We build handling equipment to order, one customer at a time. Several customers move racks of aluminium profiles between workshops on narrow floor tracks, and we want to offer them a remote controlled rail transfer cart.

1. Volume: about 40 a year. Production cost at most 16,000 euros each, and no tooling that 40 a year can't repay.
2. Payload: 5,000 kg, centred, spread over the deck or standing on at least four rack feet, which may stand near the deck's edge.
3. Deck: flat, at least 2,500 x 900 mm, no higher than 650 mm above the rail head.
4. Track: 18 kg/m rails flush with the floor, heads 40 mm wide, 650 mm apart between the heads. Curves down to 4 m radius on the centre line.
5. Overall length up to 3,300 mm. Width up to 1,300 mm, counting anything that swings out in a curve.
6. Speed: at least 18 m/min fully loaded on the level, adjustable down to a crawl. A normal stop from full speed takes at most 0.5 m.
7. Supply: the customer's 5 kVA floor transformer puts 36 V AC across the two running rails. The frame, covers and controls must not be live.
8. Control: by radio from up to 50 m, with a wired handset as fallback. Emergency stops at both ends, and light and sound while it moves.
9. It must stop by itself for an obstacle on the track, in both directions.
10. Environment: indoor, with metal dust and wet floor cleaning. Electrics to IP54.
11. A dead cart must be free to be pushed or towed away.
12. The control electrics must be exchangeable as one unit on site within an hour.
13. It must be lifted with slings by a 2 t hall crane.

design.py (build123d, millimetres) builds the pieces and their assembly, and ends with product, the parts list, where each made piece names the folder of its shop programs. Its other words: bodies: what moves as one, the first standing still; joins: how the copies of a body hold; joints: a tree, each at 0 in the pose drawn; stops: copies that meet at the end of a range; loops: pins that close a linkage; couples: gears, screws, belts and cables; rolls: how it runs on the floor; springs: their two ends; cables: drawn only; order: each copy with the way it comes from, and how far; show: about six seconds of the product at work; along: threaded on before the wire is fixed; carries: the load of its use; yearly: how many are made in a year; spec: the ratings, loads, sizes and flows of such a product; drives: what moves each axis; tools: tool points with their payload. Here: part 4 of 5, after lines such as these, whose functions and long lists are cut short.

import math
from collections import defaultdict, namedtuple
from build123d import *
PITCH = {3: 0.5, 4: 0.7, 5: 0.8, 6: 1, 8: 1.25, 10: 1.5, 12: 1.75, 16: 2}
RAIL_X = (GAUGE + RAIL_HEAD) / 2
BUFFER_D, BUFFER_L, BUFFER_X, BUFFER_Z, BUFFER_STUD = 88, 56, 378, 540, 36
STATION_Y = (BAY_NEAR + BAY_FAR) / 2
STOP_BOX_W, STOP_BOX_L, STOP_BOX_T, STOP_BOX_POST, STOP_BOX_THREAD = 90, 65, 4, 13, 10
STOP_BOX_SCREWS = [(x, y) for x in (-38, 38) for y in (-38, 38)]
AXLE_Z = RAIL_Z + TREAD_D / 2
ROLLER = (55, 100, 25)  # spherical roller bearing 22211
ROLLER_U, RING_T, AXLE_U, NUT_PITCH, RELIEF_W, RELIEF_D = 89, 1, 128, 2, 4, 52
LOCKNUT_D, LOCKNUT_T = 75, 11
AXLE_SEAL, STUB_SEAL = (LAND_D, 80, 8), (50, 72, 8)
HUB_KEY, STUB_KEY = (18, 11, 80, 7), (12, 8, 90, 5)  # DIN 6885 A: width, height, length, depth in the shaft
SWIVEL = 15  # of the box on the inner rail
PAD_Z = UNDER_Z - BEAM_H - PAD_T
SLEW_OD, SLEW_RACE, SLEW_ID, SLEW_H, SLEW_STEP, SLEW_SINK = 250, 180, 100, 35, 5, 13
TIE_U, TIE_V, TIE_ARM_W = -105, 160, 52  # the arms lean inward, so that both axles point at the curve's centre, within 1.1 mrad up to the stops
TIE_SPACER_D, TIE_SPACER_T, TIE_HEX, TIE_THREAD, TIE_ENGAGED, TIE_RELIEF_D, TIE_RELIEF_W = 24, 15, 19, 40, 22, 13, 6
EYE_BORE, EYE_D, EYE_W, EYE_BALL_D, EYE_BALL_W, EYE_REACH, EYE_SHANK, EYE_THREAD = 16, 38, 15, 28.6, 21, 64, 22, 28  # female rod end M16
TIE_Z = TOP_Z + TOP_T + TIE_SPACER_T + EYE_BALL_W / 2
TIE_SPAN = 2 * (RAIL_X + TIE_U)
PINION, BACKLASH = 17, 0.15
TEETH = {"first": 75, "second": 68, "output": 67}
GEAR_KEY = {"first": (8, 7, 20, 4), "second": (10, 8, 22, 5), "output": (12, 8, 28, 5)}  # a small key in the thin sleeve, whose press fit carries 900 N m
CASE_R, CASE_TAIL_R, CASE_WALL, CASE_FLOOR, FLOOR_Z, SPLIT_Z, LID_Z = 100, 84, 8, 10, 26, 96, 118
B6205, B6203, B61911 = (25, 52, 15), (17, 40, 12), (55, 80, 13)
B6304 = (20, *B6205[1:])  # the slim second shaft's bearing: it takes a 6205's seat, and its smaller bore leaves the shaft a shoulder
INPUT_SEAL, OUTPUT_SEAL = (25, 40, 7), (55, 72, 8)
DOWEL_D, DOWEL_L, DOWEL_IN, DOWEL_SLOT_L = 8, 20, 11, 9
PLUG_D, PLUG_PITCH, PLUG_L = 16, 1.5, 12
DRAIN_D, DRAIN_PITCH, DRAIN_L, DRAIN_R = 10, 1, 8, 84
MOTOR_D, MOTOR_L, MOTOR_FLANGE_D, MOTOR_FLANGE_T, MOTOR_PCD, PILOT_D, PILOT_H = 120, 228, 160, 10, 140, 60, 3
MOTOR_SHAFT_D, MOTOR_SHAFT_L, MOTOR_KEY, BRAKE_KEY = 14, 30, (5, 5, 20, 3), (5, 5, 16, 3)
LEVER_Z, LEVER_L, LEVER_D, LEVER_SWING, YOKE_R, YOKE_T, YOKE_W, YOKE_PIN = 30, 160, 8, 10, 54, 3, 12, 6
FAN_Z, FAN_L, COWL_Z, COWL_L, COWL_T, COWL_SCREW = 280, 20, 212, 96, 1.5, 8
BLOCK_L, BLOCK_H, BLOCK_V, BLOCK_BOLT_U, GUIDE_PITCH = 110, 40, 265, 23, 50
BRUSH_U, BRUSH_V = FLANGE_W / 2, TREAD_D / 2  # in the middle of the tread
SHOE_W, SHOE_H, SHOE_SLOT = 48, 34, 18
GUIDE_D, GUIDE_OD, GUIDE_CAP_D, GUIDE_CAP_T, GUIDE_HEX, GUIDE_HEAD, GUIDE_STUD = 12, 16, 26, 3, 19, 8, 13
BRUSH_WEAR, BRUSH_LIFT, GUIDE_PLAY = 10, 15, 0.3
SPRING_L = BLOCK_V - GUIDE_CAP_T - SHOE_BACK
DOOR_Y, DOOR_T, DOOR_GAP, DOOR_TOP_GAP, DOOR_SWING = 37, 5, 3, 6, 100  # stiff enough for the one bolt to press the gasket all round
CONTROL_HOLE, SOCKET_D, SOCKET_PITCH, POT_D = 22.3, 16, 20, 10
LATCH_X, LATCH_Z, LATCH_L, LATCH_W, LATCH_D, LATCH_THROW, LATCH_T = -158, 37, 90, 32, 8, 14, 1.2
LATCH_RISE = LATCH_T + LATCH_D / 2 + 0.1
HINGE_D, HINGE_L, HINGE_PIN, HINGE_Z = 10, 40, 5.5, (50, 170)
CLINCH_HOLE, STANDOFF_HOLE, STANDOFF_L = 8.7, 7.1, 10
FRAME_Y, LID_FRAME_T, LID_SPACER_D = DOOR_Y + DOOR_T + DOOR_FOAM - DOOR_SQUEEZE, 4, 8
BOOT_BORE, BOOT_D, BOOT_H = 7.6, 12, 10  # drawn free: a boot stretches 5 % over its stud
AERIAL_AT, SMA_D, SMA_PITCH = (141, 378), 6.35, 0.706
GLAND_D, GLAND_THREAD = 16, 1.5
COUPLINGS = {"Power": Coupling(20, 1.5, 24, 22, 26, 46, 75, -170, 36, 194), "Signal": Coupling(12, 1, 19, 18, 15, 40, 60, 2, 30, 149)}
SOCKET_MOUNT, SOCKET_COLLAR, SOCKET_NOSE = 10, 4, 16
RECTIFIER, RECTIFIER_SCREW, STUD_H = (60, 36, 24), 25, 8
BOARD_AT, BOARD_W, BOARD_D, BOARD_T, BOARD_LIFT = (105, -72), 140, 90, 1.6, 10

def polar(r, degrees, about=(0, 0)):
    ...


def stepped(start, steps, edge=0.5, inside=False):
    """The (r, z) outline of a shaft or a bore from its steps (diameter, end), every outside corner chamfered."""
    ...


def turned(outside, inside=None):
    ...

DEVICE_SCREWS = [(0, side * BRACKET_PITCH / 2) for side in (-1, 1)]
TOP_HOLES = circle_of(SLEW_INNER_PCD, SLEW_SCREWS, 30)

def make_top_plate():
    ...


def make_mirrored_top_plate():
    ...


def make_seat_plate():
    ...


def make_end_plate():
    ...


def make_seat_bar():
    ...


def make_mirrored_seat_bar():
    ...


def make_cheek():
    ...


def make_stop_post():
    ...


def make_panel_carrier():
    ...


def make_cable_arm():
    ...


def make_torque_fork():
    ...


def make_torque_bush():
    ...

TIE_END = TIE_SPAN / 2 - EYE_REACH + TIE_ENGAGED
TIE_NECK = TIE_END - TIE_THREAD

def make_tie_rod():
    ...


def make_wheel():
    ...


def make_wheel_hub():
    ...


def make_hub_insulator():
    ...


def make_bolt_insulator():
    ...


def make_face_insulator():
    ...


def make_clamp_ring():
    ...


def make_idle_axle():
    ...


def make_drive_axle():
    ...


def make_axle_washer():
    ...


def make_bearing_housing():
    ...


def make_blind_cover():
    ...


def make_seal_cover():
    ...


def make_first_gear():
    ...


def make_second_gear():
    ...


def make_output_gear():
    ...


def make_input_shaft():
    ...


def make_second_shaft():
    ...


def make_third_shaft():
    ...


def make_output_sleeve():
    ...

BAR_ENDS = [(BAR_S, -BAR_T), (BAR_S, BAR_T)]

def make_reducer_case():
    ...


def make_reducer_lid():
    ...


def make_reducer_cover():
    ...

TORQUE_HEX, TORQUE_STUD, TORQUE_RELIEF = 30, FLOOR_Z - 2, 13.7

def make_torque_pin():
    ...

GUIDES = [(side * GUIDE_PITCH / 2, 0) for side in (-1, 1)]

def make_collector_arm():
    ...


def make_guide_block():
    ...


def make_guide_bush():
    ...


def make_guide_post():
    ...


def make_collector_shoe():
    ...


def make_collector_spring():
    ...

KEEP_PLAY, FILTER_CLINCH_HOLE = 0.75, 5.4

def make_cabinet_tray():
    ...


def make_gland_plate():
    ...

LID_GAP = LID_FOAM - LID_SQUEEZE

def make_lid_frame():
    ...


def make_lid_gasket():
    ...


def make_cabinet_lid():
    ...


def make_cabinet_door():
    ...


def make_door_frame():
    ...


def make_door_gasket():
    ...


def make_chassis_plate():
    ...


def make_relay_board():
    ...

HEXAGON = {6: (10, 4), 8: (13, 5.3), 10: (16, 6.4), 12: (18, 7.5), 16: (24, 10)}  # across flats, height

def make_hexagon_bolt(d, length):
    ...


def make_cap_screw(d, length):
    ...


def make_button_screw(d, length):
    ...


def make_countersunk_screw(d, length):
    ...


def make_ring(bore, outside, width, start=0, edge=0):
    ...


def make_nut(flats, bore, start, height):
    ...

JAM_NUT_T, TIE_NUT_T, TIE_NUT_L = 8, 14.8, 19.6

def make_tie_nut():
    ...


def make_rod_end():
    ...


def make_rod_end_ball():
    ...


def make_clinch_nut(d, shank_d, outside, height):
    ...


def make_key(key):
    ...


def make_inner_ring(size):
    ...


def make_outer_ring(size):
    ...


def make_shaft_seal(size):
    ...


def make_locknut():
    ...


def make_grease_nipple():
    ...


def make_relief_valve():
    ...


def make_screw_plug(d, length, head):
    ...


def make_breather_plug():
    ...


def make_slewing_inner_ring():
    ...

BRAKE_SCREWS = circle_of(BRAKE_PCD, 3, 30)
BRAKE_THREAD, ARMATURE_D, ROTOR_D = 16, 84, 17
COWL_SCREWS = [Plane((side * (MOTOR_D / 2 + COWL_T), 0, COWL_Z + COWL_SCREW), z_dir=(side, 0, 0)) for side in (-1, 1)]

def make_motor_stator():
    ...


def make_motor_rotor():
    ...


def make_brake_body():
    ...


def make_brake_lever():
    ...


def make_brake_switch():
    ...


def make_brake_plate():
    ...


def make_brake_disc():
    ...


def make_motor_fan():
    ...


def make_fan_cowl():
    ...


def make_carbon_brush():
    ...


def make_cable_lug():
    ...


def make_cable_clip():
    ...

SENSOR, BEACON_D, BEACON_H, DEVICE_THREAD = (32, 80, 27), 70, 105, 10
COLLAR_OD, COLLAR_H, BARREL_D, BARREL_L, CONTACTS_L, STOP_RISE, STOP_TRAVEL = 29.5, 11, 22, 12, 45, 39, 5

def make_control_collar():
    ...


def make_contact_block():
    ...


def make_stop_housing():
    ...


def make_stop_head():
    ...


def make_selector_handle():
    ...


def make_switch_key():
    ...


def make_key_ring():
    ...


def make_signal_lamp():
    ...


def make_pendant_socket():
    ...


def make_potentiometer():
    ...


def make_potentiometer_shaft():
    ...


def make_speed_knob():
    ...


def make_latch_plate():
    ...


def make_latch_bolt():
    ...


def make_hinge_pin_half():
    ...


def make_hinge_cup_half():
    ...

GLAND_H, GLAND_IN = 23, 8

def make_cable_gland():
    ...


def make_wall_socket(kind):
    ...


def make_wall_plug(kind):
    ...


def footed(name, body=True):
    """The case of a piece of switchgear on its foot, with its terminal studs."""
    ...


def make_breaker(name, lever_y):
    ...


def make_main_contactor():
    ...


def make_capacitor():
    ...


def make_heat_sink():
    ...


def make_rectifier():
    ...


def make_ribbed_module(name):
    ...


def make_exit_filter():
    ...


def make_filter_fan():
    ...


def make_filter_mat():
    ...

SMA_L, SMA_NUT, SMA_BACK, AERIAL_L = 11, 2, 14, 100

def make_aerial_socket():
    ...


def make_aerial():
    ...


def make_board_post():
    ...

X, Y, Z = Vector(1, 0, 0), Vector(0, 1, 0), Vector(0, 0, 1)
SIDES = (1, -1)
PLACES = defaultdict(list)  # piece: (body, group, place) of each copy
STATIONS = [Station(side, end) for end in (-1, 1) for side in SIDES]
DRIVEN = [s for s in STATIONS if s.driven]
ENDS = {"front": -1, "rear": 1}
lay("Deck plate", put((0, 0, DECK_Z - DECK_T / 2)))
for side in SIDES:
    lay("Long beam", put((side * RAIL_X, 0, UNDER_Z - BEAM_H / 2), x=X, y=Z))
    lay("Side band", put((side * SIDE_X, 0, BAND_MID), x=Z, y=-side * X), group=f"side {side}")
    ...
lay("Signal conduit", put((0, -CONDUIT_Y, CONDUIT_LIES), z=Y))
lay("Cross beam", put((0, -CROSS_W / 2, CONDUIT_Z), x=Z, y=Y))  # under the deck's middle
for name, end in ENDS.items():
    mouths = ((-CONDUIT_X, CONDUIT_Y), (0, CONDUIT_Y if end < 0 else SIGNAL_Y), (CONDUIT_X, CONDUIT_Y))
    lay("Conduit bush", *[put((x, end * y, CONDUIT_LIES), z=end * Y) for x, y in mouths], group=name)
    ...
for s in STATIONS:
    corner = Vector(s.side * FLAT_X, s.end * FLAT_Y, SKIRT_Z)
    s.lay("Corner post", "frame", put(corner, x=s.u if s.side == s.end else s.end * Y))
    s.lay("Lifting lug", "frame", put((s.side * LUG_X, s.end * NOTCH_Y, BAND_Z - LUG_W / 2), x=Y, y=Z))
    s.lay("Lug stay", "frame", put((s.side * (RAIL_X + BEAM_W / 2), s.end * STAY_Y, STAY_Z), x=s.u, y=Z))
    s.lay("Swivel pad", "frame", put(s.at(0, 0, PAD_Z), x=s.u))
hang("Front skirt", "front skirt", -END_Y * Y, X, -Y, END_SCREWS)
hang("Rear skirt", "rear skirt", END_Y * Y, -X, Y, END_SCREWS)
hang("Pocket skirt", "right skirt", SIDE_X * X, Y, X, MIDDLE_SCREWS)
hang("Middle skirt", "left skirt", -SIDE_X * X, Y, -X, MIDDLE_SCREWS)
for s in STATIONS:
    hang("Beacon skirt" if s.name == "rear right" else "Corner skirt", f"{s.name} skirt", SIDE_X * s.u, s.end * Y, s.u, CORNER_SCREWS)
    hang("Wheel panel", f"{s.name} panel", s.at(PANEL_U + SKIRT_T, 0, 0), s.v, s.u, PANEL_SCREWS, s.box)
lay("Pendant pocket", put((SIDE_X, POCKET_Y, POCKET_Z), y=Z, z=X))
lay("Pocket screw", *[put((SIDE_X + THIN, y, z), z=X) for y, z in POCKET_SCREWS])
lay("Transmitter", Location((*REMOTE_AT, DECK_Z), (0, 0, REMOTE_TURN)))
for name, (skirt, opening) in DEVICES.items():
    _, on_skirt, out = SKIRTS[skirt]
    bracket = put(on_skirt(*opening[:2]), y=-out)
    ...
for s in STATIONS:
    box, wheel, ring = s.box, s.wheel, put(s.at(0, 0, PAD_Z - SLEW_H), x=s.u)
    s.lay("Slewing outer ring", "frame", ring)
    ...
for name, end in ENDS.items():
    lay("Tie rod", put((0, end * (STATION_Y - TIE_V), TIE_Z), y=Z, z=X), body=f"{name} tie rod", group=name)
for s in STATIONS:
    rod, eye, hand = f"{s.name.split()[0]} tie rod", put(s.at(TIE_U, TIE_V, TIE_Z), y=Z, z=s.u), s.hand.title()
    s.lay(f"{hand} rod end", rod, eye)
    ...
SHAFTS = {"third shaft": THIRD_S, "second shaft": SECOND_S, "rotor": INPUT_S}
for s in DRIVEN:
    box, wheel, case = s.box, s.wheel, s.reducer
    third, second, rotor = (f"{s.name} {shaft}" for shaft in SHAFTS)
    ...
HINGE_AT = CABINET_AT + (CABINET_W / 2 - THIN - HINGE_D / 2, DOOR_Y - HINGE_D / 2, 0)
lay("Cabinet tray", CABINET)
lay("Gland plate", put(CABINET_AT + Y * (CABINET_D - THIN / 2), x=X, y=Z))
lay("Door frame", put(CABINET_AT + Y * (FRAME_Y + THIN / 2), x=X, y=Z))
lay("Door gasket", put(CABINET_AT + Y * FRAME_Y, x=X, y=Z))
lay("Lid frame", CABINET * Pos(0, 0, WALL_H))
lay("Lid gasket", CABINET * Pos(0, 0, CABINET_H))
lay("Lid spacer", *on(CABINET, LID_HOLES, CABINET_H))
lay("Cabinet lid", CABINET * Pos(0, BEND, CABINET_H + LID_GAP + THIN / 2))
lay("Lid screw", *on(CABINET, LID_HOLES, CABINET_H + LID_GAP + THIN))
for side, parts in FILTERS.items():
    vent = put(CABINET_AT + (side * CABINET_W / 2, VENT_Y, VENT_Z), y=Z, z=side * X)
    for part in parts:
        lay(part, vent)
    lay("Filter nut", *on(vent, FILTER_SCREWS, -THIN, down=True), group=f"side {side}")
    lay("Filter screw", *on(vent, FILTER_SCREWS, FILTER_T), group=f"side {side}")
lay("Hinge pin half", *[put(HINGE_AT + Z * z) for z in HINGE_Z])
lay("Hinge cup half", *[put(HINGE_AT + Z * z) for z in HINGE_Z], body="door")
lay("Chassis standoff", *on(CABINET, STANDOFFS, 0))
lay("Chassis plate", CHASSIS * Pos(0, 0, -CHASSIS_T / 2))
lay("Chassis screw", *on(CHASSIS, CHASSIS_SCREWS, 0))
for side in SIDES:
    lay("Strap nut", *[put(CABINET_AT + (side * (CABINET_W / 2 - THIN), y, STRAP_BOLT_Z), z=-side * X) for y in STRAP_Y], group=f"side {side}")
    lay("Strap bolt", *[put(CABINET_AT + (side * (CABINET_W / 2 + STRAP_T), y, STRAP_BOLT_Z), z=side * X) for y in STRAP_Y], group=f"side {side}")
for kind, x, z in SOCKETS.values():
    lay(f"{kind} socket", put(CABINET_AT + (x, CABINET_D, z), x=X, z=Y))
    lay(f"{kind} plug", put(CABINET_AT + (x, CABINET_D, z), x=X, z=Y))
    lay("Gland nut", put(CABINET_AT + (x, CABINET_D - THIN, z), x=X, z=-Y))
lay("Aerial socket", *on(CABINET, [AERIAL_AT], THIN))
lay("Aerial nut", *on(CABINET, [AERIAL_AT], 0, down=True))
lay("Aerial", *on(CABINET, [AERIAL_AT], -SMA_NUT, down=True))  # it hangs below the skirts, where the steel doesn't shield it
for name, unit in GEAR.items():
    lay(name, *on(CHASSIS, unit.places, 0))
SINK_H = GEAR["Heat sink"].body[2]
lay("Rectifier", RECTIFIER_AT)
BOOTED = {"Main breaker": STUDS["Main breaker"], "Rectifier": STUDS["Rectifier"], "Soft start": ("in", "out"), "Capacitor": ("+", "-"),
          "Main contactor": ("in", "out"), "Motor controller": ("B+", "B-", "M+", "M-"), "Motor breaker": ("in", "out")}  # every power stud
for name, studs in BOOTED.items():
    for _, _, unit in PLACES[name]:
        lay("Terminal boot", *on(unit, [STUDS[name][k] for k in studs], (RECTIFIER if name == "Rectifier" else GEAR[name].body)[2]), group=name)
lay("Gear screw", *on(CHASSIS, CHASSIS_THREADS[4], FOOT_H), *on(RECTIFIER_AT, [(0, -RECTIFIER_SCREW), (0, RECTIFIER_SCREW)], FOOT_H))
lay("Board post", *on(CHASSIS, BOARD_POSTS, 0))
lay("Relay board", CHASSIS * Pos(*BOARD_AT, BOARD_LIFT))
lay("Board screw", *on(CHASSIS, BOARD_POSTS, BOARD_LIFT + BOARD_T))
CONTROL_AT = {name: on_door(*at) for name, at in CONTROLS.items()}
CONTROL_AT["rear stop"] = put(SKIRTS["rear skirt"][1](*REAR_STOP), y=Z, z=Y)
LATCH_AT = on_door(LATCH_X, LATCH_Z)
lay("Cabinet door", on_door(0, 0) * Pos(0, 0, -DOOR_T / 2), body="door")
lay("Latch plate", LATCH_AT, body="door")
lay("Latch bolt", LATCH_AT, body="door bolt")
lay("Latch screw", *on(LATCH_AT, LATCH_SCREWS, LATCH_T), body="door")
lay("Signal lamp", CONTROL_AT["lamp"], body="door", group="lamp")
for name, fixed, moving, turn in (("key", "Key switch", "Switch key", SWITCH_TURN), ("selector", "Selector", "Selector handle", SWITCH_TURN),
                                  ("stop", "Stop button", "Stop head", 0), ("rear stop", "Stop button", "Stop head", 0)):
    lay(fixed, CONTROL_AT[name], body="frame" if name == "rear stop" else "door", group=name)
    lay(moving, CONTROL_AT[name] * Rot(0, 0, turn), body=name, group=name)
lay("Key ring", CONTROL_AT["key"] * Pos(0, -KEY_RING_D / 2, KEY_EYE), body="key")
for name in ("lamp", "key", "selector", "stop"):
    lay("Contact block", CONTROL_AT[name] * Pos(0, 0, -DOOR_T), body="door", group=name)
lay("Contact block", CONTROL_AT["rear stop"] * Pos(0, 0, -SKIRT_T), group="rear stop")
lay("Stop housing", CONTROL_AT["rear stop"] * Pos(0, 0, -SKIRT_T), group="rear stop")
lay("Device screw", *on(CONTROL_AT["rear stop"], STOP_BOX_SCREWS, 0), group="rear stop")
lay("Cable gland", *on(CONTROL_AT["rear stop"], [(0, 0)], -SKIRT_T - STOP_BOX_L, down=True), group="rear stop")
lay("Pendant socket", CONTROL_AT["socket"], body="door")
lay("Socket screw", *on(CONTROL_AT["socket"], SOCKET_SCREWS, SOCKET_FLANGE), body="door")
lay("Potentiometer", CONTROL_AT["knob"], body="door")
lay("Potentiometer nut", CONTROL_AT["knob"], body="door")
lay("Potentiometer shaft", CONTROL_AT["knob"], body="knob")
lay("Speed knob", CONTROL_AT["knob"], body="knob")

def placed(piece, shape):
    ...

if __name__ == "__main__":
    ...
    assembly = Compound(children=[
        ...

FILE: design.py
        *placed("Slewing inner ring", make_slewing_inner_ring()),  # Slewing inner ring
        *placed("Slewing screw", make_cap_screw(12, 35)),  # Slewing screw
        *placed("Top plate", make_top_plate()),  # Top plate
        *placed("Mirrored top plate", make_mirrored_top_plate()),  # Mirrored top plate
        *placed("Seat plate", make_seat_plate()),  # Seat plate
        *placed("End plate", make_end_plate()),  # End plate
        *placed("Cheek", make_cheek()),  # Cheek
        *placed("Seat bar", make_seat_bar()),  # Seat bar
        *placed("Mirrored seat bar", make_mirrored_seat_bar()),  # Mirrored seat bar
        *placed("Stop post", make_stop_post()),  # Stop post
        *placed("Panel carrier", make_panel_carrier()),  # Panel carrier
        *placed("Carrier screw", make_countersunk_screw(8, 20)),  # Carrier screw
        *placed("Drive axle", make_drive_axle()),  # Drive axle
        *placed("Hub key", make_key(HUB_KEY)),  # Hub key
        *placed("Wheel", make_wheel()),  # Wheel
        *placed("Wheel hub", make_wheel_hub()),  # Wheel hub
        *placed("Hub insulator", make_hub_insulator()),  # Hub insulator
        *placed("Bolt insulator", make_bolt_insulator()),  # Bolt insulator
        *placed("Face insulator", make_face_insulator()),  # Face insulator
        *placed("Clamp ring", make_clamp_ring()),  # Clamp ring
        *placed("Wheel bolt", make_hexagon_bolt(12, 70)),  # Wheel bolt
        *placed("Bearing housing", make_bearing_housing()),  # Bearing housing
        *placed("Axle seal", make_shaft_seal(AXLE_SEAL)),  # Axle seal
        *placed("Grease nipple", make_grease_nipple()),  # Grease nipple
        *placed("Grease relief valve", make_relief_valve()),  # Grease relief valve
        *placed("Roller bearing outer ring", make_outer_ring(ROLLER)),  # Roller bearing outer ring
        *placed("Roller bearing inner ring", make_inner_ring(ROLLER)),  # Roller bearing inner ring
        *placed("Locknut", make_locknut()),  # Locknut
        *placed("Locating ring", make_ring(ROLLER[1] - 10, ROLLER[1] - 0.6, RING_T)),  # Locating ring
        *placed("Blind cover", make_blind_cover()),  # Blind cover
        *placed("Cover bolt", make_hexagon_bolt(8, 20)),  # Cover bolt
        *placed("Housing screw", make_cap_screw(16, 40)),  # Housing screw
        *placed("Seal cover", make_seal_cover()),  # Seal cover
        *placed("Stub seal", make_shaft_seal(STUB_SEAL)),  # Stub seal
        *placed("Collector arm", make_collector_arm()),  # Collector arm
        *placed("Arm bolt", make_hexagon_bolt(10, 20)),  # Arm bolt
        *placed("Guide block", make_guide_block()),  # Guide block
        *placed("Block bolt", make_hexagon_bolt(8, 25)),  # Block bolt
        *placed("Guide bush", make_guide_bush()),  # Guide bush
        *placed("Collector spring", make_collector_spring()),  # Collector spring
        *placed("Guide post", make_guide_post()),  # Guide post
        *placed("Collector shoe", make_collector_shoe()),  # Collector shoe
        *placed("Carbon brush", make_carbon_brush()),  # Carbon brush
        *placed("Cable lug", make_cable_lug()),  # Cable lug
        *placed("Brush bolt", make_hexagon_bolt(6, 50)),  # Brush bolt
        *placed("Cable clip", make_cable_clip()),  # Cable clip
        *placed("Clip screw", make_cap_screw(6, 12)),  # Clip screw
        *placed("Idle axle", make_idle_axle()),  # Idle axle
        *placed("Tie rod", make_tie_rod()),  # Tie rod
        *placed("Right rod end", make_rod_end()),  # Right rod end
        *placed("Right rod end ball", make_rod_end_ball()),  # Right rod end ball
        *placed("Right jam nut", make_nut(HEXAGON[16][0], 16, 0, JAM_NUT_T)),  # Right jam nut
        *placed("Left rod end", make_rod_end()),  # Left rod end
        *placed("Left rod end ball", make_rod_end_ball()),  # Left rod end ball
        *placed("Left jam nut", make_nut(HEXAGON[16][0], 16, 0, JAM_NUT_T)),  # Left jam nut
        *placed("Tie spacer", make_ring(EYE_BORE + 0.2, TIE_SPACER_D, TIE_SPACER_T)),  # Tie spacer
        *placed("Tie bolt", make_hexagon_bolt(16, 80)),  # Tie bolt
        *placed("Tie nut", make_tie_nut()),  # Tie nut
        *placed("Torque fork", make_torque_fork()),  # Torque fork
        *placed("Fork screw", make_cap_screw(10, 35)),  # Fork screw
        *placed("Cable arm", make_cable_arm()),  # Cable arm
        *placed("Cable gland", make_cable_gland()),  # Cable gland
        *placed("Torque pin", make_torque_pin()),  # Torque pin
        *placed("Torque bush", make_torque_bush()),  # Torque bush
        *placed("Stub key", make_key(STUB_KEY)),  # Stub key
        *placed("Axle washer", make_axle_washer()),  # Axle washer
        *placed("Axle bolt", make_hexagon_bolt(12, 35)),  # Axle bolt
        *placed("Reducer case", make_reducer_case()),  # Reducer case
        *placed("Reducer lid", make_reducer_lid()),  # Reducer lid
        *placed("Reducer cover", make_reducer_cover()),  # Reducer cover
        *placed("Dowel", turned(stepped(0, [(DOWEL_D, DOWEL_L)], 0.8))),  # Dowel
        *placed("Reducer screw", make_cap_screw(8, 22)),  # Reducer screw
        *placed("Reducer cover screw", make_cap_screw(6, 16)),  # Reducer cover screw
        *placed("Oil plug", make_screw_plug(PLUG_D, PLUG_L, 21)),  # Oil plug
        *placed("Breather plug", make_breather_plug()),  # Breather plug
        *placed("Drain plug", make_screw_plug(DRAIN_D, DRAIN_L, 14)),  # Drain plug
        *placed("Output seal", make_shaft_seal(OUTPUT_SEAL)),  # Output seal
        *placed("Input seal", make_shaft_seal(INPUT_SEAL)),  # Input seal
        *placed("Output sleeve", make_output_sleeve()),  # Output sleeve
        *placed("Output gear", make_output_gear()),  # Output gear
        *placed("Output key", make_key(GEAR_KEY["output"])),  # Output key
        *placed("Third shaft", make_third_shaft()),  # Third shaft
        *placed("Second gear", make_second_gear()),  # Second gear
        *placed("Second key", make_key(GEAR_KEY["second"])),  # Second key
        *placed("Second shaft", make_second_shaft()),  # Second shaft
        *placed("First gear", make_first_gear()),  # First gear
        *placed("First key", make_key(GEAR_KEY["first"])),  # First key
        *placed("Input shaft", make_input_shaft()),  # Input shaft
        *placed("Sleeve bearing outer ring", make_outer_ring(B61911)),  # Sleeve bearing outer ring
        *placed("Sleeve bearing inner ring", make_inner_ring(B61911)),  # Sleeve bearing inner ring
        *placed("Shaft bearing outer ring", make_outer_ring(B6205)),  # Shaft bearing outer ring
        *placed("Shaft bearing inner ring", make_inner_ring(B6205)),  # Shaft bearing inner ring
        *placed("Second bearing outer ring", make_outer_ring(B6304)),  # Second bearing outer ring
        *placed("Second bearing inner ring", make_inner_ring(B6304)),  # Second bearing inner ring
        *placed("Input bearing outer ring", make_outer_ring(B6203)),  # Input bearing outer ring
        *placed("Input bearing inner ring", make_inner_ring(B6203)),  # Input bearing inner ring
        *placed("Motor stator", make_motor_stator()),  # Motor stator
        *placed("Motor rotor", make_motor_rotor()),  # Motor rotor
        *placed("Motor key", make_key(MOTOR_KEY)),  # Motor key
        *placed("Brake key", make_key(BRAKE_KEY)),  # Brake key
        *placed("Brake disc", make_brake_disc()),  # Brake disc
        *placed("Brake plate", make_brake_plate()),  # Brake plate
        *placed("Brake body", make_brake_body()),  # Brake body
        *placed("Brake switch", make_brake_switch()),  # Brake switch
        *placed("Brake lever", make_brake_lever()),  # Brake lever
        *placed("Brake screw", make_cap_screw(5, 55)),  # Brake screw
        *placed("Motor fan", make_motor_fan()),  # Motor fan
        *placed("Fan cowl", make_fan_cowl()),  # Fan cowl
        *placed("Cowl screw", make_button_screw(4, 8)),  # Cowl screw
        *placed("Cabinet tray", make_cabinet_tray()),  # Cabinet tray
        *placed("Gland plate", make_gland_plate()),  # Gland plate
        *placed("Cabinet lid", make_cabinet_lid()),  # Cabinet lid
        *placed("Door frame", make_door_frame()),  # Door frame
        *placed("Door gasket", make_door_gasket()),  # Door gasket
        *placed("Lid frame", make_lid_frame()),  # Lid frame
        *placed("Lid gasket", make_lid_gasket()),  # Lid gasket
        *placed("Lid spacer", make_ring(4.3, LID_SPACER_D, LID_GAP)),  # Lid spacer
        *placed("Lid screw", make_button_screw(4, 10)),  # Lid screw
        *placed("Filter fan", make_filter_fan()),  # Filter fan
        *placed("Inlet mat", make_filter_mat()),  # Inlet mat
        *placed("Exit filter", make_exit_filter()),  # Exit filter
        *placed("Outlet mat", make_filter_mat()),  # Outlet mat
        *placed("Filter nut", make_clinch_nut(4, FILTER_CLINCH_HOLE, 7.9, 2)),  # Filter nut
        *placed("Filter screw", make_button_screw(4, 10)),  # Filter screw
        *placed("Hinge pin half", make_hinge_pin_half()),  # Hinge pin half
        *placed("Hinge cup half", make_hinge_cup_half()),  # Hinge cup half
        *placed("Chassis standoff", make_ring(5, STANDOFF_HOLE, STANDOFF_L)),  # Chassis standoff
        *placed("Chassis plate", make_chassis_plate()),  # Chassis plate
        *placed("Chassis screw", make_cap_screw(5, 10)),  # Chassis screw
        *placed("Strap nut", make_clinch_nut(6, CLINCH_HOLE, 11, 4)),  # Strap nut
        *placed("Strap bolt", make_hexagon_bolt(6, 12)),  # Strap bolt
        *placed("Power socket", make_wall_socket("Power")),  # Power socket
        *placed("Power plug", make_wall_plug("Power")),  # Power plug
        *placed("Signal socket", make_wall_socket("Signal")),  # Signal socket
        *placed("Signal plug", make_wall_plug("Signal")),  # Signal plug
        *placed("Gland nut", make_nut(22, GLAND_D, 0, 5)),  # Gland nut
        *placed("Aerial socket", make_aerial_socket()),  # Aerial socket
        *placed("Aerial nut", make_nut(8, SMA_D, 0, SMA_NUT)),  # Aerial nut
        *placed("Aerial", make_aerial()),  # Aerial
        *placed("Main breaker", make_breaker("Main breaker", 0)),  # Main breaker
        *placed("Motor breaker", make_breaker("Motor breaker", 7)),  # Motor breaker
        *placed("Soft start", make_ribbed_module("Soft start")),  # Soft start
        *placed("Main contactor", make_main_contactor()),  # Main contactor
        *placed("Precharge resistor", footed("Precharge resistor")),  # Precharge resistor
        *placed("Heat sink", make_heat_sink()),  # Heat sink
        *placed("Capacitor", make_capacitor()),  # Capacitor
        *placed("Motor controller", make_ribbed_module("Motor controller")),  # Motor controller
        *placed("Converter", make_ribbed_module("Converter")),  # Converter
        *placed("Fuse holder", footed("Fuse holder")),  # Fuse holder
        *placed("Radio receiver", footed("Radio receiver")),  # Radio receiver
        *placed("Rectifier", make_rectifier()),  # Rectifier
        *placed("Terminal boot", make_ring(BOOT_BORE, BOOT_D, BOOT_H)),  # Terminal boot
        *placed("Gear screw", make_cap_screw(4, 8)),  # Gear screw
        *placed("Board post", make_board_post()),  # Board post
        *placed("Relay board", make_relay_board()),  # Relay board
        *placed("Board screw", make_button_screw(3, 6)),  # Board screw
        *placed("Cabinet door", make_cabinet_door()),  # Cabinet door
        *placed("Latch plate", make_latch_plate()),  # Latch plate
        *placed("Latch bolt", make_latch_bolt()),  # Latch bolt
        *placed("Latch screw", make_button_screw(3, 6)),  # Latch screw
        *placed("Signal lamp", make_signal_lamp()),  # Signal lamp
        *placed("Key switch", make_control_collar()),  # Key switch
        *placed("Switch key", make_switch_key()),  # Switch key
        *placed("Key ring", make_key_ring()),  # Key ring
        *placed("Selector", make_control_collar()),  # Selector
        *placed("Selector handle", make_selector_handle()),  # Selector handle
        *placed("Stop button", make_control_collar()),  # Stop button
        *placed("Stop head", make_stop_head()),  # Stop head
        *placed("Contact block", make_contact_block()),  # Contact block
        *placed("Stop housing", make_stop_housing()),  # Stop housing
        *placed("Pendant socket", make_pendant_socket()),  # Pendant socket
        *placed("Socket screw", make_button_screw(3, 6)),  # Socket screw
        *placed("Potentiometer", make_potentiometer()),  # Potentiometer
        *placed("Potentiometer nut", make_nut(14, POT_D, 0, 2.5)),  # Potentiometer nut
        *placed("Potentiometer shaft", make_potentiometer_shaft()),  # Potentiometer shaft
        *placed("Speed knob", make_speed_knob()),  # Speed knob
    ])


# ---------------------------------------------------------------- the product

def copies(piece, group=""):
    return [f"{piece}-{k}" for k, (_, g, _) in enumerate(PLACES[piece], 1) if g.startswith(group)]


def one(piece, group=""):
    return copies(piece, group)[0]


def origin(copy):
    piece, _, number = copy.rpartition("-")
    return PLACES[piece][int(number) - 1][2].position


def way(place, axis=Z):
    return (place * Pos(axis)).position - place.position


def made(material, finish, *names, **more):
    return {name: {"folder": name.lower().replace(" ", "_"), "material": material, "finish": finish, **more} for name in names}


def bought(name, material, finish, grams, *threads):
    return {"bought": name, "material": material, "finish": finish, "grams": grams, **({"threads": list(threads)} if threads else {})}


def thread(d, start, end, at=(0, 0), male=False, pitch=None, **more):
    return {"male": male, "d": d, "pitch": pitch or PITCH[d], "from": [*at, start], "to": [*at, end], **more}


def bearing(piece, name, grams):
    return {f"{piece} {ring} ring": bought(name, "bearing steel 100Cr6", "bright steel", round(grams * share)) for ring, share in (("outer", 0.65), ("inner", 0.35))}


def rod_end(hand):
    name = f"female rod end M16, {hand}-hand, bore 16, 28.5 kN"
    return {f"{hand.title()} rod end": bought(name, STEEL_C45, "zinc steel", 157, thread(EYE_BORE, -EYE_REACH, EYE_THREAD - EYE_REACH, hand=hand)),
            f"{hand.title()} rod end ball": bought(name, "bearing steel 100Cr6", "chrome", 53)}


def coupling(kind, name, socket_grams, plug_grams):
    size = COUPLINGS[kind]
    mount, nose = thread(GLAND_D, 0, -SOCKET_MOUNT, male=True, pitch=GLAND_THREAD), thread(size.nose, SOCKET_COLLAR, SOCKET_NOSE, male=True, pitch=size.pitch)
    return {f"{kind} socket": bought(name.format("panel socket"), "PA6-GF30", "black plastic", socket_grams, mount, nose),
            f"{kind} plug": bought(name.format("field-wireable plug"), "PA6-GF30", "black plastic", plug_grams, thread(size.nose, SOCKET_COLLAR + 1, SOCKET_NOSE, pitch=size.pitch))}


def seal(size, grams):
    return bought("rotary shaft seal {} x {} x {}, type A, nbr".format(*size), "rubber NBR", "black rubber", grams)


def key(size):
    return bought("parallel key DIN 6885 A {} x {} x {}".format(*size), STEEL_C45, "bright steel", round(math.prod(size[:3]) * 0.0074, 1))


S235, STEEL_C45, DC01, PHENOLIC = "mild steel S235", "steel C45", "steel DC01", "phenolic laminate"
YELLOW, DECK_PAINT, BLACK, GREY, BLUE = "#e0a410 paint", "#cf9a55 paint", "#1c1c1c paint", "#5b6168 paint", "#2a5a8c paint"
MOTOR = "DC traction motor 36 V 600 W 1500 rpm, shaft 14 x 30"
BRAKE = "spring-applied brake 8 N m, 12 V 25 W, bore 14, 103 x 42.8, with lockable hand release and its microswitch, 5 A"
SLEWING = "four-point slewing ring bearing 100 x 250 x 35, sealed"
STOP = "emergency stop button 22 mm, IP65, 30 mm head, twist release, two positive-opening contacts"
KEY_SWITCH, SELECTOR = "panel key switch 22 mm, IP65, 2 positions", "panel selector switch 22 mm, IP65, 2 positions"
POT, LATCH, HINGE = "rotary potentiometer 24 mm, 5k linear, M10, sealed splined shaft", "barrel bolt 90 x 32, bolt 8, with friction spring", "weld-on bullet hinge 10 x 40"
SENSOR_NAME, BEACON = "laser distance sensor 24 V 2 W, PNP output", "sound and light beacon 24 V 5 W, 115 dB"
FILTER_FAN, EXIT_FILTER = "filter fan IP54, 24 V 2 W, 25 m3/h, 110 x 110, with mat", "exit filter IP54, 110 x 110, with mat"
BARREL_THREAD = thread(BARREL_D, -0.5, -BARREL_L, male=True, pitch=1.5)
DEVICE_THREADS = [thread(4, 0, DEVICE_THREAD, at) for at in DEVICE_SCREWS]

PIECES = {
    **made("structural steel S355", DECK_PAINT, "Deck plate"),  # a rack's foot of 12 kN between two beams gives 165 MPa
    **made(S235, YELLOW, "Side band", "End band", "Corner post", "Long beam", "Beam cap", "Cross beam", "Stiffener", "Buffer block", "Buffer plate", "Swivel pad", "Power conduit", "Signal conduit",
           "Cabinet strap", "Front skirt", "Rear skirt", "Corner skirt", "Beacon skirt", "Middle skirt", "Pocket skirt", "Wheel panel"),
    **made(S235, BLACK, "Lifting lug", "Lug stay", "Towing eye", "Skirt hanger", "Bay hanger", "End rail", "Skirt tab", "Top plate", "Mirrored top plate", "Seat plate", "End plate", "Cheek", "Seat bar",
           "Mirrored seat bar", "Stop post", "Panel carrier", "Torque fork", "Cable arm", "Collector arm", "Cabinet door", "Lid frame"),
    **made(DC01, YELLOW, "Pendant pocket"),
    **made(DC01, "zinc steel", "Device bracket"),
    **made(DC01, BLACK, "Cabinet tray", "Gland plate", "Door frame", "Cabinet lid"),
    **made("aluminium 6061-T6", "aluminium", "Chassis plate"),
    **made("alloy steel 42CrMo4", "dark steel", "Wheel"),
    **made(STEEL_C45, "bright steel", "Drive axle", "Idle axle", "Wheel hub", "Output sleeve"),
    **made(STEEL_C45, "zinc steel", "Blind cover", "Seal cover"),
    **made(S235, "zinc steel", "Clamp ring", "Axle washer", "Reducer cover"),
    **made(PHENOLIC, "#8a5a2b plastic", "Hub insulator", "Bolt insulator", "Face insulator", "Guide block"),
    **made("ductile iron", GREY, "Bearing housing"),  # QT400
    **made("cast iron", BLUE, "Reducer lid"),
    **made("cast iron", BLUE, "Reducer case", threads=[thread(PLUG_D, 0, FLOOR_Z, at, pitch=PLUG_PITCH) for at in BAR_ENDS]),
    **made("case-hardening steel 16MnCr5", "bright steel", "Input shaft", "Second shaft", "Third shaft", "First gear", "Second gear", "Output gear"),
    **made(STEEL_C45, "zinc steel", "Torque pin", threads=[thread(PLUG_D, -TORQUE_STUD, -3, male=True, pitch=PLUG_PITCH)]),
    **made("phosphor bronze", "bronze", "Torque bush"),
    **made(STEEL_C45, "zinc steel", "Tie rod", threads=[thread(EYE_BORE, side * TIE_END, side * TIE_NECK, male=True, hand=hand) for side, hand in ((1, "right"), (-1, "left"))]),
    **made("stainless steel 303", "stainless steel", "Guide post", threads=[thread(8, -GUIDE_STUD, -2, male=True)]),
    **made("brass C360", "brass", "Guide bush"),
    **made("brass C360", "brass", "Collector shoe", threads=[thread(8, SHOE_SLOT, SHOE_H, at) for at in GUIDES]),
    **made("stainless steel 304", "stainless steel", "Collector spring"),
    **made("FR4", "green", "Relay board"),
    **{name: {"bought": size} for name, size in {  # all threads of the running gear, drives and collectors are set in medium threadlocker
        "Bracket screw": "ISO7380 M4x6", "Device screw": "ISO7380 M4x10", "Slewing screw": "ISO4762 M12x35", "Wheel bolt": "ISO4017 M12x70", "Cover bolt": "ISO4017 M8x20",
        "Housing screw": "ISO4762 M16x40", "Arm bolt": "ISO4017 M10x20", "Block bolt": "ISO4017 M8x25", "Brush bolt": "ISO4017 M6x50", "Clip screw": "ISO4762 M6x12",
        "Axle bolt": "ISO4017 M12x35", "Dowel": "ISO2338 8x20", "Reducer screw": "ISO4762 M8x22", "Reducer cover screw": "ISO4762 M6x16", "Brake screw": "ISO4762 M5x55",
        "Cowl screw": "ISO7380 M4x8", "Filter nut": "CLINCH M4", "Filter screw": "ISO7380 M4x10", "Lid screw": "ISO7380 M4x10", "Chassis standoff": "STANDOFF M5x10", "Chassis screw": "ISO4762 M5x10",
        "Strap nut": "CLINCH M6", "Strap bolt": "ISO4017 M6x12", "Gear screw": "ISO4762 M4x8", "Board screw": "ISO7380 M3x6",
        "Carrier screw": "ISO10642 M8x20", "Tie bolt": "ISO4017 M16x80", "Tie nut": "ISO7040 M16", "Right jam nut": "ISO4035 M16",
        "Fork screw": "ISO4762 M10x35"}.items()},
    "Skirt screw": {"bought": "ISO7380 M6x10", "finish": YELLOW},
    "Pocket screw": {"bought": "ISO7380 M4x6", "finish": YELLOW},
    **{name: {"bought": "ISO7380 M3x6", "finish": "stainless steel"} for name in ("Latch screw", "Socket screw")},
    **bearing("Roller bearing", "spherical roller bearing 22211 W33, 55 x 100 x 25", 840),
    **bearing("Sleeve bearing", "ball bearing 61911, 55 x 80 x 13", 190),
    **bearing("Shaft bearing", "BEARING 6205", 130),

    **bearing("Second bearing", "ball bearing 6304, 20 x 52 x 15", 145),
    **bearing("Input bearing", "BEARING 6203", 65),
    "Slewing outer ring": bought(SLEWING, "alloy steel 42CrMo4", "dark steel", 4700),
    "Slewing inner ring": bought(SLEWING, "alloy steel 42CrMo4", "dark steel", 4100, *[thread(12, 0, SLEW_H - SLEW_STEP, at) for at in TOP_HOLES]),
    "Axle seal": seal(AXLE_SEAL, 28), "Stub seal": seal(STUB_SEAL, 32), "Output seal": seal(OUTPUT_SEAL, 27), "Input seal": seal(INPUT_SEAL, 12),
    "Hub key": key(HUB_KEY), "Stub key": key(STUB_KEY), "Motor key": key(MOTOR_KEY), "Brake key": key(BRAKE_KEY),
    **{f"{stage.title()} key": key(size) for stage, size in GEAR_KEY.items()},
    "Locknut": bought("self-locking bearing nut KM11, M55 x 2", STEEL_C45, "bright steel", 160, thread(ROLLER[0], 0, LOCKNUT_T, pitch=NUT_PITCH)),
    "Locating ring": bought("shim ring 90 x 100 x 1", "spring steel", "bright steel", 11),
    "Grease nipple": bought("grease nipple DIN 71412 A, M6", "free-cutting steel 11SMnPb30", "zinc steel", 3, thread(6, 0, -5.5, male=True)),
    "Grease relief valve": bought("grease relief valve M6, opens at 0.3 bar", "free-cutting steel 11SMnPb30", "zinc steel", 3, thread(6, 0, -5.5, male=True)),
    "Oil plug": bought("screw plug M16 x 1.5, with captive seal", "free-cutting steel 11SMnPb30", "zinc steel", 24, thread(PLUG_D, 0, -PLUG_L, male=True, pitch=PLUG_PITCH)),
    "Drain plug": bought("screw plug M10 x 1, with captive seal", "free-cutting steel 11SMnPb30", "zinc steel", 7, thread(DRAIN_D, 0, -DRAIN_L, male=True, pitch=DRAIN_PITCH)),
    "Breather plug": bought("breather plug M16 x 1.5, with filter and splash baffle", "brass C360", "brass", 45, thread(PLUG_D, 0, -PLUG_L, male=True, pitch=PLUG_PITCH)),
    **rod_end("right"), **rod_end("left"),
    "Left jam nut": bought("thin nut DIN 439 B M16, left-hand", STEEL_C45, "zinc steel", 18, thread(EYE_BORE, 0, JAM_NUT_T, hand="left")),
    "Tie spacer": bought("hardened spacer ring 16 x 24 x 15", STEEL_C45, "zinc steel", 29),
    "Motor stator": bought(MOTOR, S235, BLUE, 9500, *[thread(5, MOTOR_L, MOTOR_L - BRAKE_THREAD, at) for at in BRAKE_SCREWS],
                           *[{**thread(4, 0, 0), "from": p.origin - p.z_dir * COWL_T, "to": p.origin - p.z_dir * 11} for p in COWL_SCREWS]),
    "Motor rotor": bought(MOTOR, "electrical steel M400-50A", "copper", 5500),
    "Motor fan": bought("motor cooling fan wheel 108, bore 14", "PP", "black plastic", 35),
    "Fan cowl": bought("motor fan cowl 120", DC01, BLUE, 500),
    "Brake body": bought(BRAKE, S235, "zinc steel", 1008), "Brake plate": bought(BRAKE, S235, "dark steel", 348), "Brake disc": bought(BRAKE, STEEL_C45, "black", 144),
    "Brake lever": bought(BRAKE, S235, "zinc steel", 110), "Brake switch": bought(BRAKE, "PBT-GF30", "black plastic", 3),
    "Carbon brush": bought("copper-graphite slip ring brush 90 x 32 x 38, bedded to 300 mm, with copper lead, 80 A", "carbon", "#2b2b2b", 350),
    "Cable lug": bought("cable lug 16 mm2, M6", "copper", "copper", 9),
    "Cable clip": bought("P-clip 8 x 12, rubber lined", DC01, "zinc steel", 6),
    "Buffer": bought("polyurethane crane buffer 88 x 56, M16 stud", "TPU", "#b02a30 plastic", 450, thread(16, 0, -BUFFER_STUD, male=True)),
    "Laser sensor": bought(SENSOR_NAME, "ABS", "black plastic", 90, *DEVICE_THREADS), "Sensor lens": bought(SENSOR_NAME, "PC", "#ff3040 plastic", 1),
    "Beacon base": bought(BEACON, "ABS", "light grey plastic", 130, *DEVICE_THREADS), "Beacon dome": bought(BEACON, "PC", "#5a1418 plastic", 45),
    "Transmitter": bought("radio remote handset 433 MHz, 8 keys, IP65, with its cells", "PA6-GF30", "#4a3a34 plastic", 230),
    "Main breaker": bought("circuit breaker, 2 poles, 80 A", "PBT-GF30 V0", "light grey plastic", 300),
    "Motor breaker": bought("thermal motor overload breaker 25 A, 60 V DC, with auxiliary contact", "PBT-GF30 V0", "light grey plastic", 110),
    "Soft start": bought("capacitor precharge module 100 A, 1 ohm resistor with self-switching bypass", "aluminium 6063-T6", "aluminium", 220),
    "Main contactor": bought("DC contactor 125 A, coil 24 V 10 W with suppressor, with a normally closed mirror contact", "PBT-GF30 V0", "black plastic", 390),
    "Precharge resistor": bought("aluminium-housed power resistor 47 ohm 50 W", "aluminium 6063-T6", "aluminium", 35),
    "Heat sink": bought("extruded heat sink 80 x 70 x 35", "aluminium 6063-T6", "aluminium", 300, *[thread(4, SINK_H, SINK_H - 9, (0, side * RECTIFIER_SCREW)) for side in SIDES]),
    "Rectifier": bought("bridge rectifier 100 A 400 V", "PBT-GF30 V0", "black plastic", 160),
    "Capacitor": bought("electrolytic capacitor 100000 uF 63 V, 76 x 143, 31 A ripple, screw terminals, with foot", "aluminium 3003-H14", "#203a80 plastic", 850),
    "Motor controller": bought("four-quadrant PWM motor controller 150 A, 24 to 60 V in, set to 36 V out, with ramps, overvoltage chopper, ready contact and monitored brake output", "aluminium 6063-T6", "aluminium", 1100),
    "Converter": bought("DC-DC converter 150 W, 18 to 75 V in, 24 V out, adjustable by 10 %, set to 26 V", "aluminium 6063-T6", "aluminium", 280),
    "Fuse holder": bought("fuse holder with fuse 10 A", "PBT-GF30 V0", "light grey plastic", 50),
    "Radio receiver": bought("radio receiver 433 MHz, 24 V 3 W, stop relay and interlocked direction relays", "PA6-GF30", "#e0a410 plastic", 450),
    "Aerial socket": bought("SMA bulkhead socket for RG174", "brass C360", "brass", 4, thread(SMA_D, 0, -SMA_L, male=True, pitch=SMA_PITCH)),
    "Aerial nut": bought("SMA panel nut 1/4-36", "brass C360", "brass", 0.4, thread(SMA_D, 0, SMA_NUT, pitch=SMA_PITCH)),
    "Aerial": bought("rubber stub antenna 433 MHz, SMA plug, 100 long", "TPE", "black rubber", 9, thread(SMA_D, 0, 8, pitch=SMA_PITCH)),
    "Board post": bought("hexagon standoff M3 x 10, male and female", "brass C360", "brass", 2, thread(3, 0, -6, male=True), thread(3, BOARD_LIFT, 2)),
    "Cable gland": bought("cable gland M16 x 1.5, cable 4.5 to 10 mm, nylon", "PA6", "light grey plastic", 6, thread(GLAND_D, 0, -GLAND_IN, male=True, pitch=GLAND_THREAD)),
    **coupling("Power", "single-pole power connector 100 A, {}, keyed, IP67", 45, 55), **coupling("Signal", "circular connector M12, 4 pins, 4 A, {}, keyed, IP67", 15, 20),
    "Conduit bush": bought("push-on conduit end bush for 22 mm tube, cable grommet", "LDPE", "black plastic", 2),
    "Gland nut": bought("gland locknut M16 x 1.5, nylon", "PA6", "light grey plastic", 1.3, thread(GLAND_D, 0, 5, pitch=GLAND_THREAD)),
    "Door gasket": bought("self-adhesive soft closed-cell EPDM foam strip 10 x 10", "foam", "black rubber", 15),
    "Lid gasket": bought("self-adhesive closed-cell EPDM foam tape 18 x 3", "foam", "black rubber", 10),
    "Lid spacer": bought("spacer ring 4.3 x 8 x 2", "brass C360", "brass", 0.6),
    "Filter fan": bought(FILTER_FAN, "ABS V0", "light grey plastic", 140), "Inlet mat": bought(FILTER_FAN, "felt", "white", 2),
    "Exit filter": bought(EXIT_FILTER, "ABS V0", "light grey plastic", 70), "Outlet mat": bought(EXIT_FILTER, "felt", "white", 2),
    "Terminal boot": bought("insulating boot for an 8 mm stud", "rubber EPDM", "black rubber", 0.8),
    "Hinge pin half": bought(HINGE, S235, BLACK, 14), "Hinge cup half": bought(HINGE, S235, BLACK, 9),
    "Latch plate": bought(LATCH, "stainless steel 304", "stainless steel", 38), "Latch bolt": bought(LATCH, "stainless steel 304", "stainless steel", 40),
    "Signal lamp": bought("signal lamp 22 mm, IP65, LED, 24 V, red", "PC", "#ff3040 plastic", 12, BARREL_THREAD),
    "Stop button": bought(STOP, "PA6", "black plastic", 14, BARREL_THREAD), "Stop head": bought(STOP, "PA6", "#b8242c plastic", 14),
    "Key switch": bought(KEY_SWITCH, "zinc", "dark steel", 30, BARREL_THREAD), "Switch key": bought(KEY_SWITCH, "nickel silver", "dark steel", 22),
    "Key ring": bought("split key ring 25 mm", "spring steel", "chrome", 1),
    "Selector": bought(SELECTOR, "zinc", "chrome", 30, BARREL_THREAD), "Selector handle": bought(SELECTOR, "PA6", "black plastic", 6),
    "Contact block": bought("terminal and contact block for 22 mm controls, with fixing ring, 24 V 10 A", "PA6", "grey plastic", 25, thread(BARREL_D, 0, -11.5, pitch=1.5)),
    "Stop housing": bought("polycarbonate enclosure base 90 x 90 x 65, IP65, with seal in its rim and one M16 x 1.5 entry", "PC", "light grey plastic", 160,
                           thread(GLAND_D, -STOP_BOX_L, GLAND_IN - STOP_BOX_L, pitch=GLAND_THREAD), *[thread(4, 0, -STOP_BOX_THREAD, at) for at in STOP_BOX_SCREWS]),
    "Pendant socket": bought("circular connector 16 mm, 4 pins, square flange, 5 A, sealed", "zinc", "dark steel", 22),
    "Potentiometer": bought(POT, "zinc", "zinc steel", 22, thread(POT_D, -DOOR_T, 6, male=True, pitch=0.75)), "Potentiometer shaft": bought(POT, "brass C360", "brass", 5),
    "Potentiometer nut": bought("panel nut M10 x 0.75", "brass C360", "chrome", 1.4, thread(POT_D, 0, 2.5, pitch=0.75)),
    "Speed knob": bought("control knob with skirt, 34 x 21, for a splined 6 mm shaft", "ABS", "black plastic", 8)}

BODIES = {"frame": []}
for piece, rows in PLACES.items():
    for number, (body, _, _) in enumerate(rows, 1):
        BODIES.setdefault(body, []).append(f"{piece}-{number}")

JOINS = []


def nearest(copy, others):
    return min(others, key=lambda other: (origin(copy) - origin(other)).length)


def join(how, firsts, seconds):
    """Joins each of the first copies to the nearest of the second."""
    JOINS.extend([copy, nearest(copy, seconds), how] for copy in firsts)


def seams(piece, *others, group=""):
    for other in others:
        join("weld", copies(piece, group), copies(other, group))


# The seams of frame and wheel boxes are MAG fillet welds, those of the cabinet TIG
for piece in ("Long beam", "Cross beam", "Side band", "End band", "Stiffener", "Corner post", "Cabinet strap"):
    seams(piece, "Deck plate")
for beam in copies("Long beam"):
    join("weld", copies("Cross beam"), [beam])
for tube in copies("Power conduit") + copies("Signal conduit"):
    join("weld", [beam for beam in copies("Cross beam") if abs(abs(origin(beam).Y) - STATION_Y) < 1], [tube])
    join("press", [bush for bush in copies("Conduit bush") if abs(origin(bush).X - origin(tube).X) < 1], [tube])
seams("Stiffener", "Long beam", "Side band")
seams("Swivel pad", "Long beam")
seams("Beam cap", "Long beam")
seams("Buffer block", "End band", "Beam cap")
seams("Towing eye", "End band")
seams("Corner post", "Side band", "End band")
seams("Lifting lug", "Side band")
seams("Lug stay", "Lifting lug", "Long beam")
seams("Bay hanger", "Side band")
seams("Skirt tab", "End band")
seams("Skirt hanger", "Side band", group="side")
for name in ENDS:
    seams("Skirt hanger", "End band", "End rail", group=name)
for s in STATIONS:
    for piece in ("Seat plate", "End plate", "Cheek", "Stop post"):
        seams(piece, s.top, group=s.name)
    for bar in ("Seat bar", "Mirrored seat bar"):
        seams(bar, "Seat plate", "End plate", group=s.name)
        JOINS.append([one(bar, s.name), copies("Cheek", s.name)[(bar == "Seat bar") != (s.top == "Top plate")], "weld"])
for s in DRIVEN:
    seams("Cable arm", "Torque fork", group=s.name)
seams("Gland plate", "Cabinet tray")
seams("Door frame", "Cabinet tray")
seams("Lid frame", "Cabinet tray", "Gland plate", "Door frame")
join("glue", copies("Door gasket"), copies("Door frame"))
join("glue", copies("Lid gasket"), copies("Lid frame"))
seams("Hinge pin half", "Cabinet tray")
seams("Hinge cup half", "Cabinet door")
# Clinch nuts, seals, dowels, knob and fan grip by their own barbs, oversize, splines or tolerance ring, and are drawn plain at about nominal size
for piece, seat in (("Filter nut", "Cabinet tray"), ("Strap nut", "Cabinet tray"), ("Chassis standoff", "Cabinet tray"), ("Speed knob", "Potentiometer shaft"),
                    ("Axle seal", "Bearing housing"), ("Stub seal", "Seal cover"), ("Guide bush", "Guide block"), ("Hub insulator", "Wheel hub"), ("Wheel", "Hub insulator"), ("Motor fan", "Motor rotor"),
                    ("Output gear", "Output sleeve"), ("Second gear", "Third shaft"), ("First gear", "Second shaft"), ("Sleeve bearing inner ring", "Output sleeve"),
                    ("Second bearing inner ring", "Second shaft"), ("Input bearing inner ring", "Input shaft")):
    join("press", copies(piece), copies(seat))
for s in STATIONS:
    join("press", copies("Wheel hub", s.name) + copies("Roller bearing inner ring", s.name), copies("Drive axle" if s.driven else "Idle axle", s.name))
for s in DRIVEN:
    join("press", copies("Shaft bearing inner ring", s.name), [one(shaft, s.name) for shaft in ("Third shaft", "Input shaft")])
    join("press", copies("Dowel", s.name) + copies("Input seal", s.name) + copies("Output seal", f"{s.name} case"), copies("Reducer case", s.name))
    join("press", copies("Output seal", f"{s.name} lid"), copies("Reducer lid", s.name))
for name in BOOTED:
    join("press", copies("Terminal boot", name), copies(name))
join("linked", copies("Key ring"), copies("Switch key"))
join("rests", copies("Transmitter"), copies("Deck plate"))


def hinge(name, carrier, at, axis, **more):
    return {"name": name, "type": "hinge", "on": carrier, "moves": name, "at": at, "axis": axis, **more}


def slide(name, carrier, at, axis, **more):
    return {**hinge(name, carrier, at, axis, **more), "type": "slide"}


def outer_swivel(inner):
    """How far the tie rod turns the box on the outer rail, when that on the inner rail turns so far."""
    arm, rest = math.hypot(TIE_U, TIE_V), math.degrees(math.atan2(TIE_V, TIE_U))
    x, y = polar(arm, rest + inner, (2 * RAIL_X, 0))
    reach = math.hypot(x, y)
    return rest - 180 + math.degrees(math.atan2(y, x) + math.acos((arm ** 2 + reach ** 2 - TIE_SPAN ** 2) / (2 * arm * reach)))


JOINTS, STOPS, LOOPS, COUPLES, SPRINGS = [], [], [], [], []
for s in STATIONS:
    swivel, partner = f"{s.name} swivel", next(other for other in STATIONS if other.end == s.end and other is not s)
    limits = {-s.side * s.end * SWIVEL: s, s.side * s.end * round(outer_swivel(SWIVEL), 2): partner}  # the inner box's post stops both
    JOINTS += [{**hinge(s.box, "frame", s.at(0, 0, PAD_Z - SLEW_H / 2), Z, range=sorted(limits), holds_by="load"), "name": swivel},  # steered by its own flange or its partner's; the rails are not drawn
               hinge(s.wheel, s.box, s.at(0, 0, AXLE_Z), X),
               slide(s.collector, s.box, s.at(BRUSH_U, -BLOCK_V, AXLE_Z), -s.v, range=[0, BRUSH_LIFT])]  # its springs press it on the tread with 75 N, and feed it in as it wears
    STOPS += [{"joint": swivel, "at": at, "between": [one("Stop post", inner.name), one("Swivel pad", inner.name)]} for at, inner in limits.items()]
    STOPS += [{"joint": s.collector, "at": at, "between": [one(piece, s.name) for piece in pair]}
              for at, pair in ((0, ("Carbon brush", "Wheel")), (BRUSH_LIFT, ("Collector shoe", "Guide bush")))]
    SPRINGS += [{"copy": spring, "from": [s.collector, origin(spring)], "to": [s.box, origin(spring) - s.v * SPRING_L]} for spring in copies("Collector spring", s.name)]
for name, right, left in zip(ENDS, STATIONS[::2], STATIONS[1::2]):
    JOINTS.append(hinge(f"{name} tie rod", right.box, right.at(TIE_U, TIE_V, TIE_Z), Z))
    LOOPS.append({"between": [f"{name} tie rod", left.box], "at": left.at(TIE_U, TIE_V, TIE_Z), "axis": Z})
for s in DRIVEN:
    JOINTS.append(hinge(f"{s.name} brake release", s.box, (s.motor * Pos(0, 0, MOTOR_L + LEVER_Z)).position, -way(s.motor, X), range=[0, LEVER_SWING],
                        holds_by=[one("Brake body", s.name), one("Brake lever", s.name)]))
    driver = s.wheel
    for (shaft, along), stage, pinion in zip(SHAFTS.items(), ("output", "second", "first"), ("Third shaft", "Second shaft", "Input shaft")):
        name = f"{s.name} {shaft}"
        JOINTS.append(hinge(name, s.box, (s.reducer * Pos(along, 0, FLOOR_Z)).position, X))
        COUPLES.append({"follows": name, "drive": driver, "ratio": -TEETH[stage] / PINION, "between": [one(pinion, s.name), one(f"{stage.title()} gear", s.name)]})
        driver = name
# The bolt's friction spring and the switches' detents and latches lie inside the bought units
JOINTS += [hinge("door", "frame", HINGE_AT + Z * HINGE_Z[0], Z, range=[0, DOOR_SWING], after={"door bolt": LATCH_THROW}, holds_by="hand"),
           slide("door bolt", "door", (LATCH_AT * Pos(0, 0, LATCH_RISE)).position, X, range=[0, LATCH_THROW], holds_by=["Latch plate-1", "Latch bolt-1"]),
           hinge("key", "door", CONTROL_AT["key"].position, Y, range=[-90, 0], holds_by=["Key switch-1", "Switch key-1"]),
           hinge("selector", "door", CONTROL_AT["selector"].position, Y, range=[-90, 0], holds_by=["Selector-1", "Selector handle-1"]),
           hinge("knob", "door", CONTROL_AT["knob"].position, Y, range=[-140, 140], holds_by=["Potentiometer-1", "Potentiometer shaft-1"]),
           *[slide(name, carrier, CONTROL_AT[name].position, -way(CONTROL_AT[name]), range=[0, STOP_TRAVEL], holds_by=[one("Stop button", name), one("Stop head", name)])
             for name, carrier in (("stop", "door"), ("rear stop", "frame"))]]


# Order of assembly; the frame lies upside down, so most things come from -z
def step(names, source=None, travel=150, *more):
    if source is None:
        return {"put": names}
    if more:
        return {"put": names, "path": [source * travel, *more]}
    return {"put": names, "from": source, "travel": travel}


def group(name, *steps):
    return {"group": name, "steps": list(steps)}


def frame_steps():
    below = lambda *pieces: step([c for piece in pieces for c in copies(piece)], -Z, 520)
    steps = [step(copies("Deck plate")), below("Long beam"), below("Beam cap"), below("Cross beam"), step(copies("Power conduit") + copies("Signal conduit"), Y, 2200), below("Stiffener")]
    steps += [step(copies("Side band", f"side {side}"), side * X) for side in SIDES]
    for name, end in ENDS.items():
        steps += [group(f"{name} band", step(copies("End band", name)), step(copies("Buffer block", name), -end * Y, 60), step(copies("Towing eye", name), end * Y)),
                  step([f"@{name} band"], end * Y)]
    steps += [below("Corner post"), below("Swivel pad", "Lifting lug", "Cabinet strap", "Skirt tab"), below("Lug stay"), below("Skirt hanger", "Bay hanger"), below("End rail")]
    return steps + [step(copies("Conduit bush", name), end * Y, 30, -300 * Z) for name, end in ENDS.items()]


def box_steps(s):
    go = lambda piece, *how: step(copies(piece, s.name), *how)
    steps = [go(s.top), go("Stop post", Z), *[go(piece, -Z, 300) for piece in ("Seat plate", "Cheek", "End plate", "Seat bar", "Mirrored seat bar")]]
    if s.driven:
        steps += [group(f"{s.name} fork", go("Torque fork"), go("Cable arm", -s.u), go("Cable gland", -s.v)), step([f"@{s.name} fork"], -s.u), go("Fork screw", -s.u)]
    return group(s.box, *steps)


def drive_steps(s):
    go = lambda piece, *how, part="": step(copies(piece, f"{s.name} {part}".strip()), *how)
    rings = lambda seat: [c for kind in ("Sleeve", "Shaft", "Second", "Input") for ring in ("outer", "inner") for c in copies(f"{kind} bearing {ring} ring", seat)]
    train = []  # each shaft has its bearings pressed on by their inner rings; the four are meshed on the bench, and slide into the case as one
    for shaft, stage, side, toward in (("Third shaft", "Second", s.u, None), ("Output sleeve", "Output", -s.u, -s.along),
                                       ("Second shaft", "First", -s.u, s.along), ("Input shaft", None, None, s.along)):
        name = f"{s.name} {shaft.lower()}"
        gear = [go(f"{stage} key", s.along, 60), go(f"{stage} gear", side)] if stage else []
        train += [group(name, go(shaft), *gear, step(rings(f"{name} case"), s.u), step(rings(f"{name} lid"), -s.u)), step([f"@{name}"], toward, 100)]
    motor = group(f"{s.name} motor", step(copies("Motor stator", s.name) + copies("Motor rotor", s.name)), step(copies("Motor key", s.name) + copies("Brake key", s.name), s.along, 90),
                  step([one(f"Brake {part}", s.name) for part in ("disc", "plate", "body", "switch", "lever")], s.u), go("Brake screw", s.u), go("Motor fan", s.u))
    cowl = [go("Fan cowl", s.u), *[step([screw], way(s.motor * Location(place)), 40) for screw, place in zip(copies("Cowl screw", s.name), COWL_SCREWS)]]
    return group(f"{s.name} drive", go("Reducer case"), go("Dowel", -s.u), group(f"{s.name} gear train", *train), step([f"@{s.name} gear train"], -s.u),
                 go("Reducer lid", -s.u), go("Reducer screw", -s.u, part="lid"), go("Reducer cover", -s.u), go("Reducer cover screw", -s.u),
                 go("Output seal", -s.u, part="lid"), go("Output seal", s.u, part="case"), go("Input seal", s.u),  # from outside, over the shafts' lead-ins
                 go("Oil plug", -s.u, part="lid"), go("Breather plug", -s.u), go("Drain plug", -s.u), go("Oil plug", s.u, part="case"),
                 go("Torque pin", s.u), go("Torque bush", s.u), motor, step([f"@{s.name} motor"], s.u), go("Reducer screw", s.u, 350, part="motor"), *cowl)


def wheel_set_steps(s):
    go = lambda piece, *how, part="": step(copies(piece, f"{s.name} {part}".strip()), *how)
    wheel = group(s.wheel, go("Wheel hub"), *[go(piece, s.u) for piece in ("Hub insulator", "Wheel", "Bolt insulator", "Face insulator", "Clamp ring", "Wheel bolt")])
    steps = [go("Drive axle" if s.driven else "Idle axle"), go("Hub key", -s.along, 60), wheel, step([f"@{s.wheel}"], s.u, 250)]
    for part, out in (("outer", s.u), ("inner", -s.u)):
        name, far = f"{s.name} {part}", 260
        shims = [[step([ring], out, far)] for ring in copies("Locating ring", name)] or [[], []]
        steps += [group(f"{name} housing", go("Bearing housing", part=part), go("Axle seal", -out, part=part),
                        *[go(piece, (-s.v - Z).normalized(), part=part) for piece in ("Grease nipple", "Grease relief valve")]),
                  step([f"@{name} housing"], out, far), *shims[0], step([one(f"Roller bearing {ring} ring", name) for ring in ("outer", "inner")], out, far),
                  go("Locknut", out, far, part=part), *shims[1]]
        steps += [go(piece, out, far, part=part) for piece in ("Blind cover", "Seal cover", "Cover bolt", "Stub seal") if copies(piece, name)]
    if s.driven:
        steps += [go("Stub key", -s.along, 200), drive_steps(s), step([f"@{s.name} drive"], -s.u, 340), go("Axle washer", -s.u), go("Axle bolt", -s.u)]
    return group(f"{s.name} wheel set", *steps)


def collector_steps(s):
    go = lambda piece, *how: step(copies(piece, s.name), *how)
    shoe = group(f"{s.name} shoe", go("Collector shoe"), go("Carbon brush", s.v), go("Cable lug", -s.u), go("Brush bolt", -s.u))
    return group(s.collector, go("Guide block"), go("Guide bush", s.v), go("Collector spring", s.v), shoe, step([f"@{s.name} shoe"], s.v),
                 go("Guide post", -s.v, 260), go("Collector arm", Z), go("Block bolt", Z))


def swivel_steps(s):
    return [step([one(f"Slewing {ring} ring", s.name) for ring in ("outer", "inner")], -Z, 450), step(copies("Slewing screw", f"{s.name} outer"), -Z, 450),
            box_steps(s), step([f"@{s.box}"], -Z, 500), step(copies("Slewing screw", f"{s.name} inner"), -Z, 450)]


def tie_rod_steps(name, end):
    steps, clear = [step(copies("Tie rod", name))], (-end * Y, 70, -500 * Z)
    for hand, out in (("Right", X), ("Left", -X)):
        steps += [step(copies(f"{hand} jam nut", name), out, 60), step([one(f"{hand} rod end", name), one(f"{hand} rod end ball", name)], out, 60)]
    return [group(f"{name} tie rod", *steps), step(copies("Tie spacer", name), *clear), step([f"@{name} tie rod"], *clear),
            step(copies("Tie bolt", name), -Z, 450), step(copies("Tie nut", name), Z, 28, -end * 70 * Y, -500 * Z)]
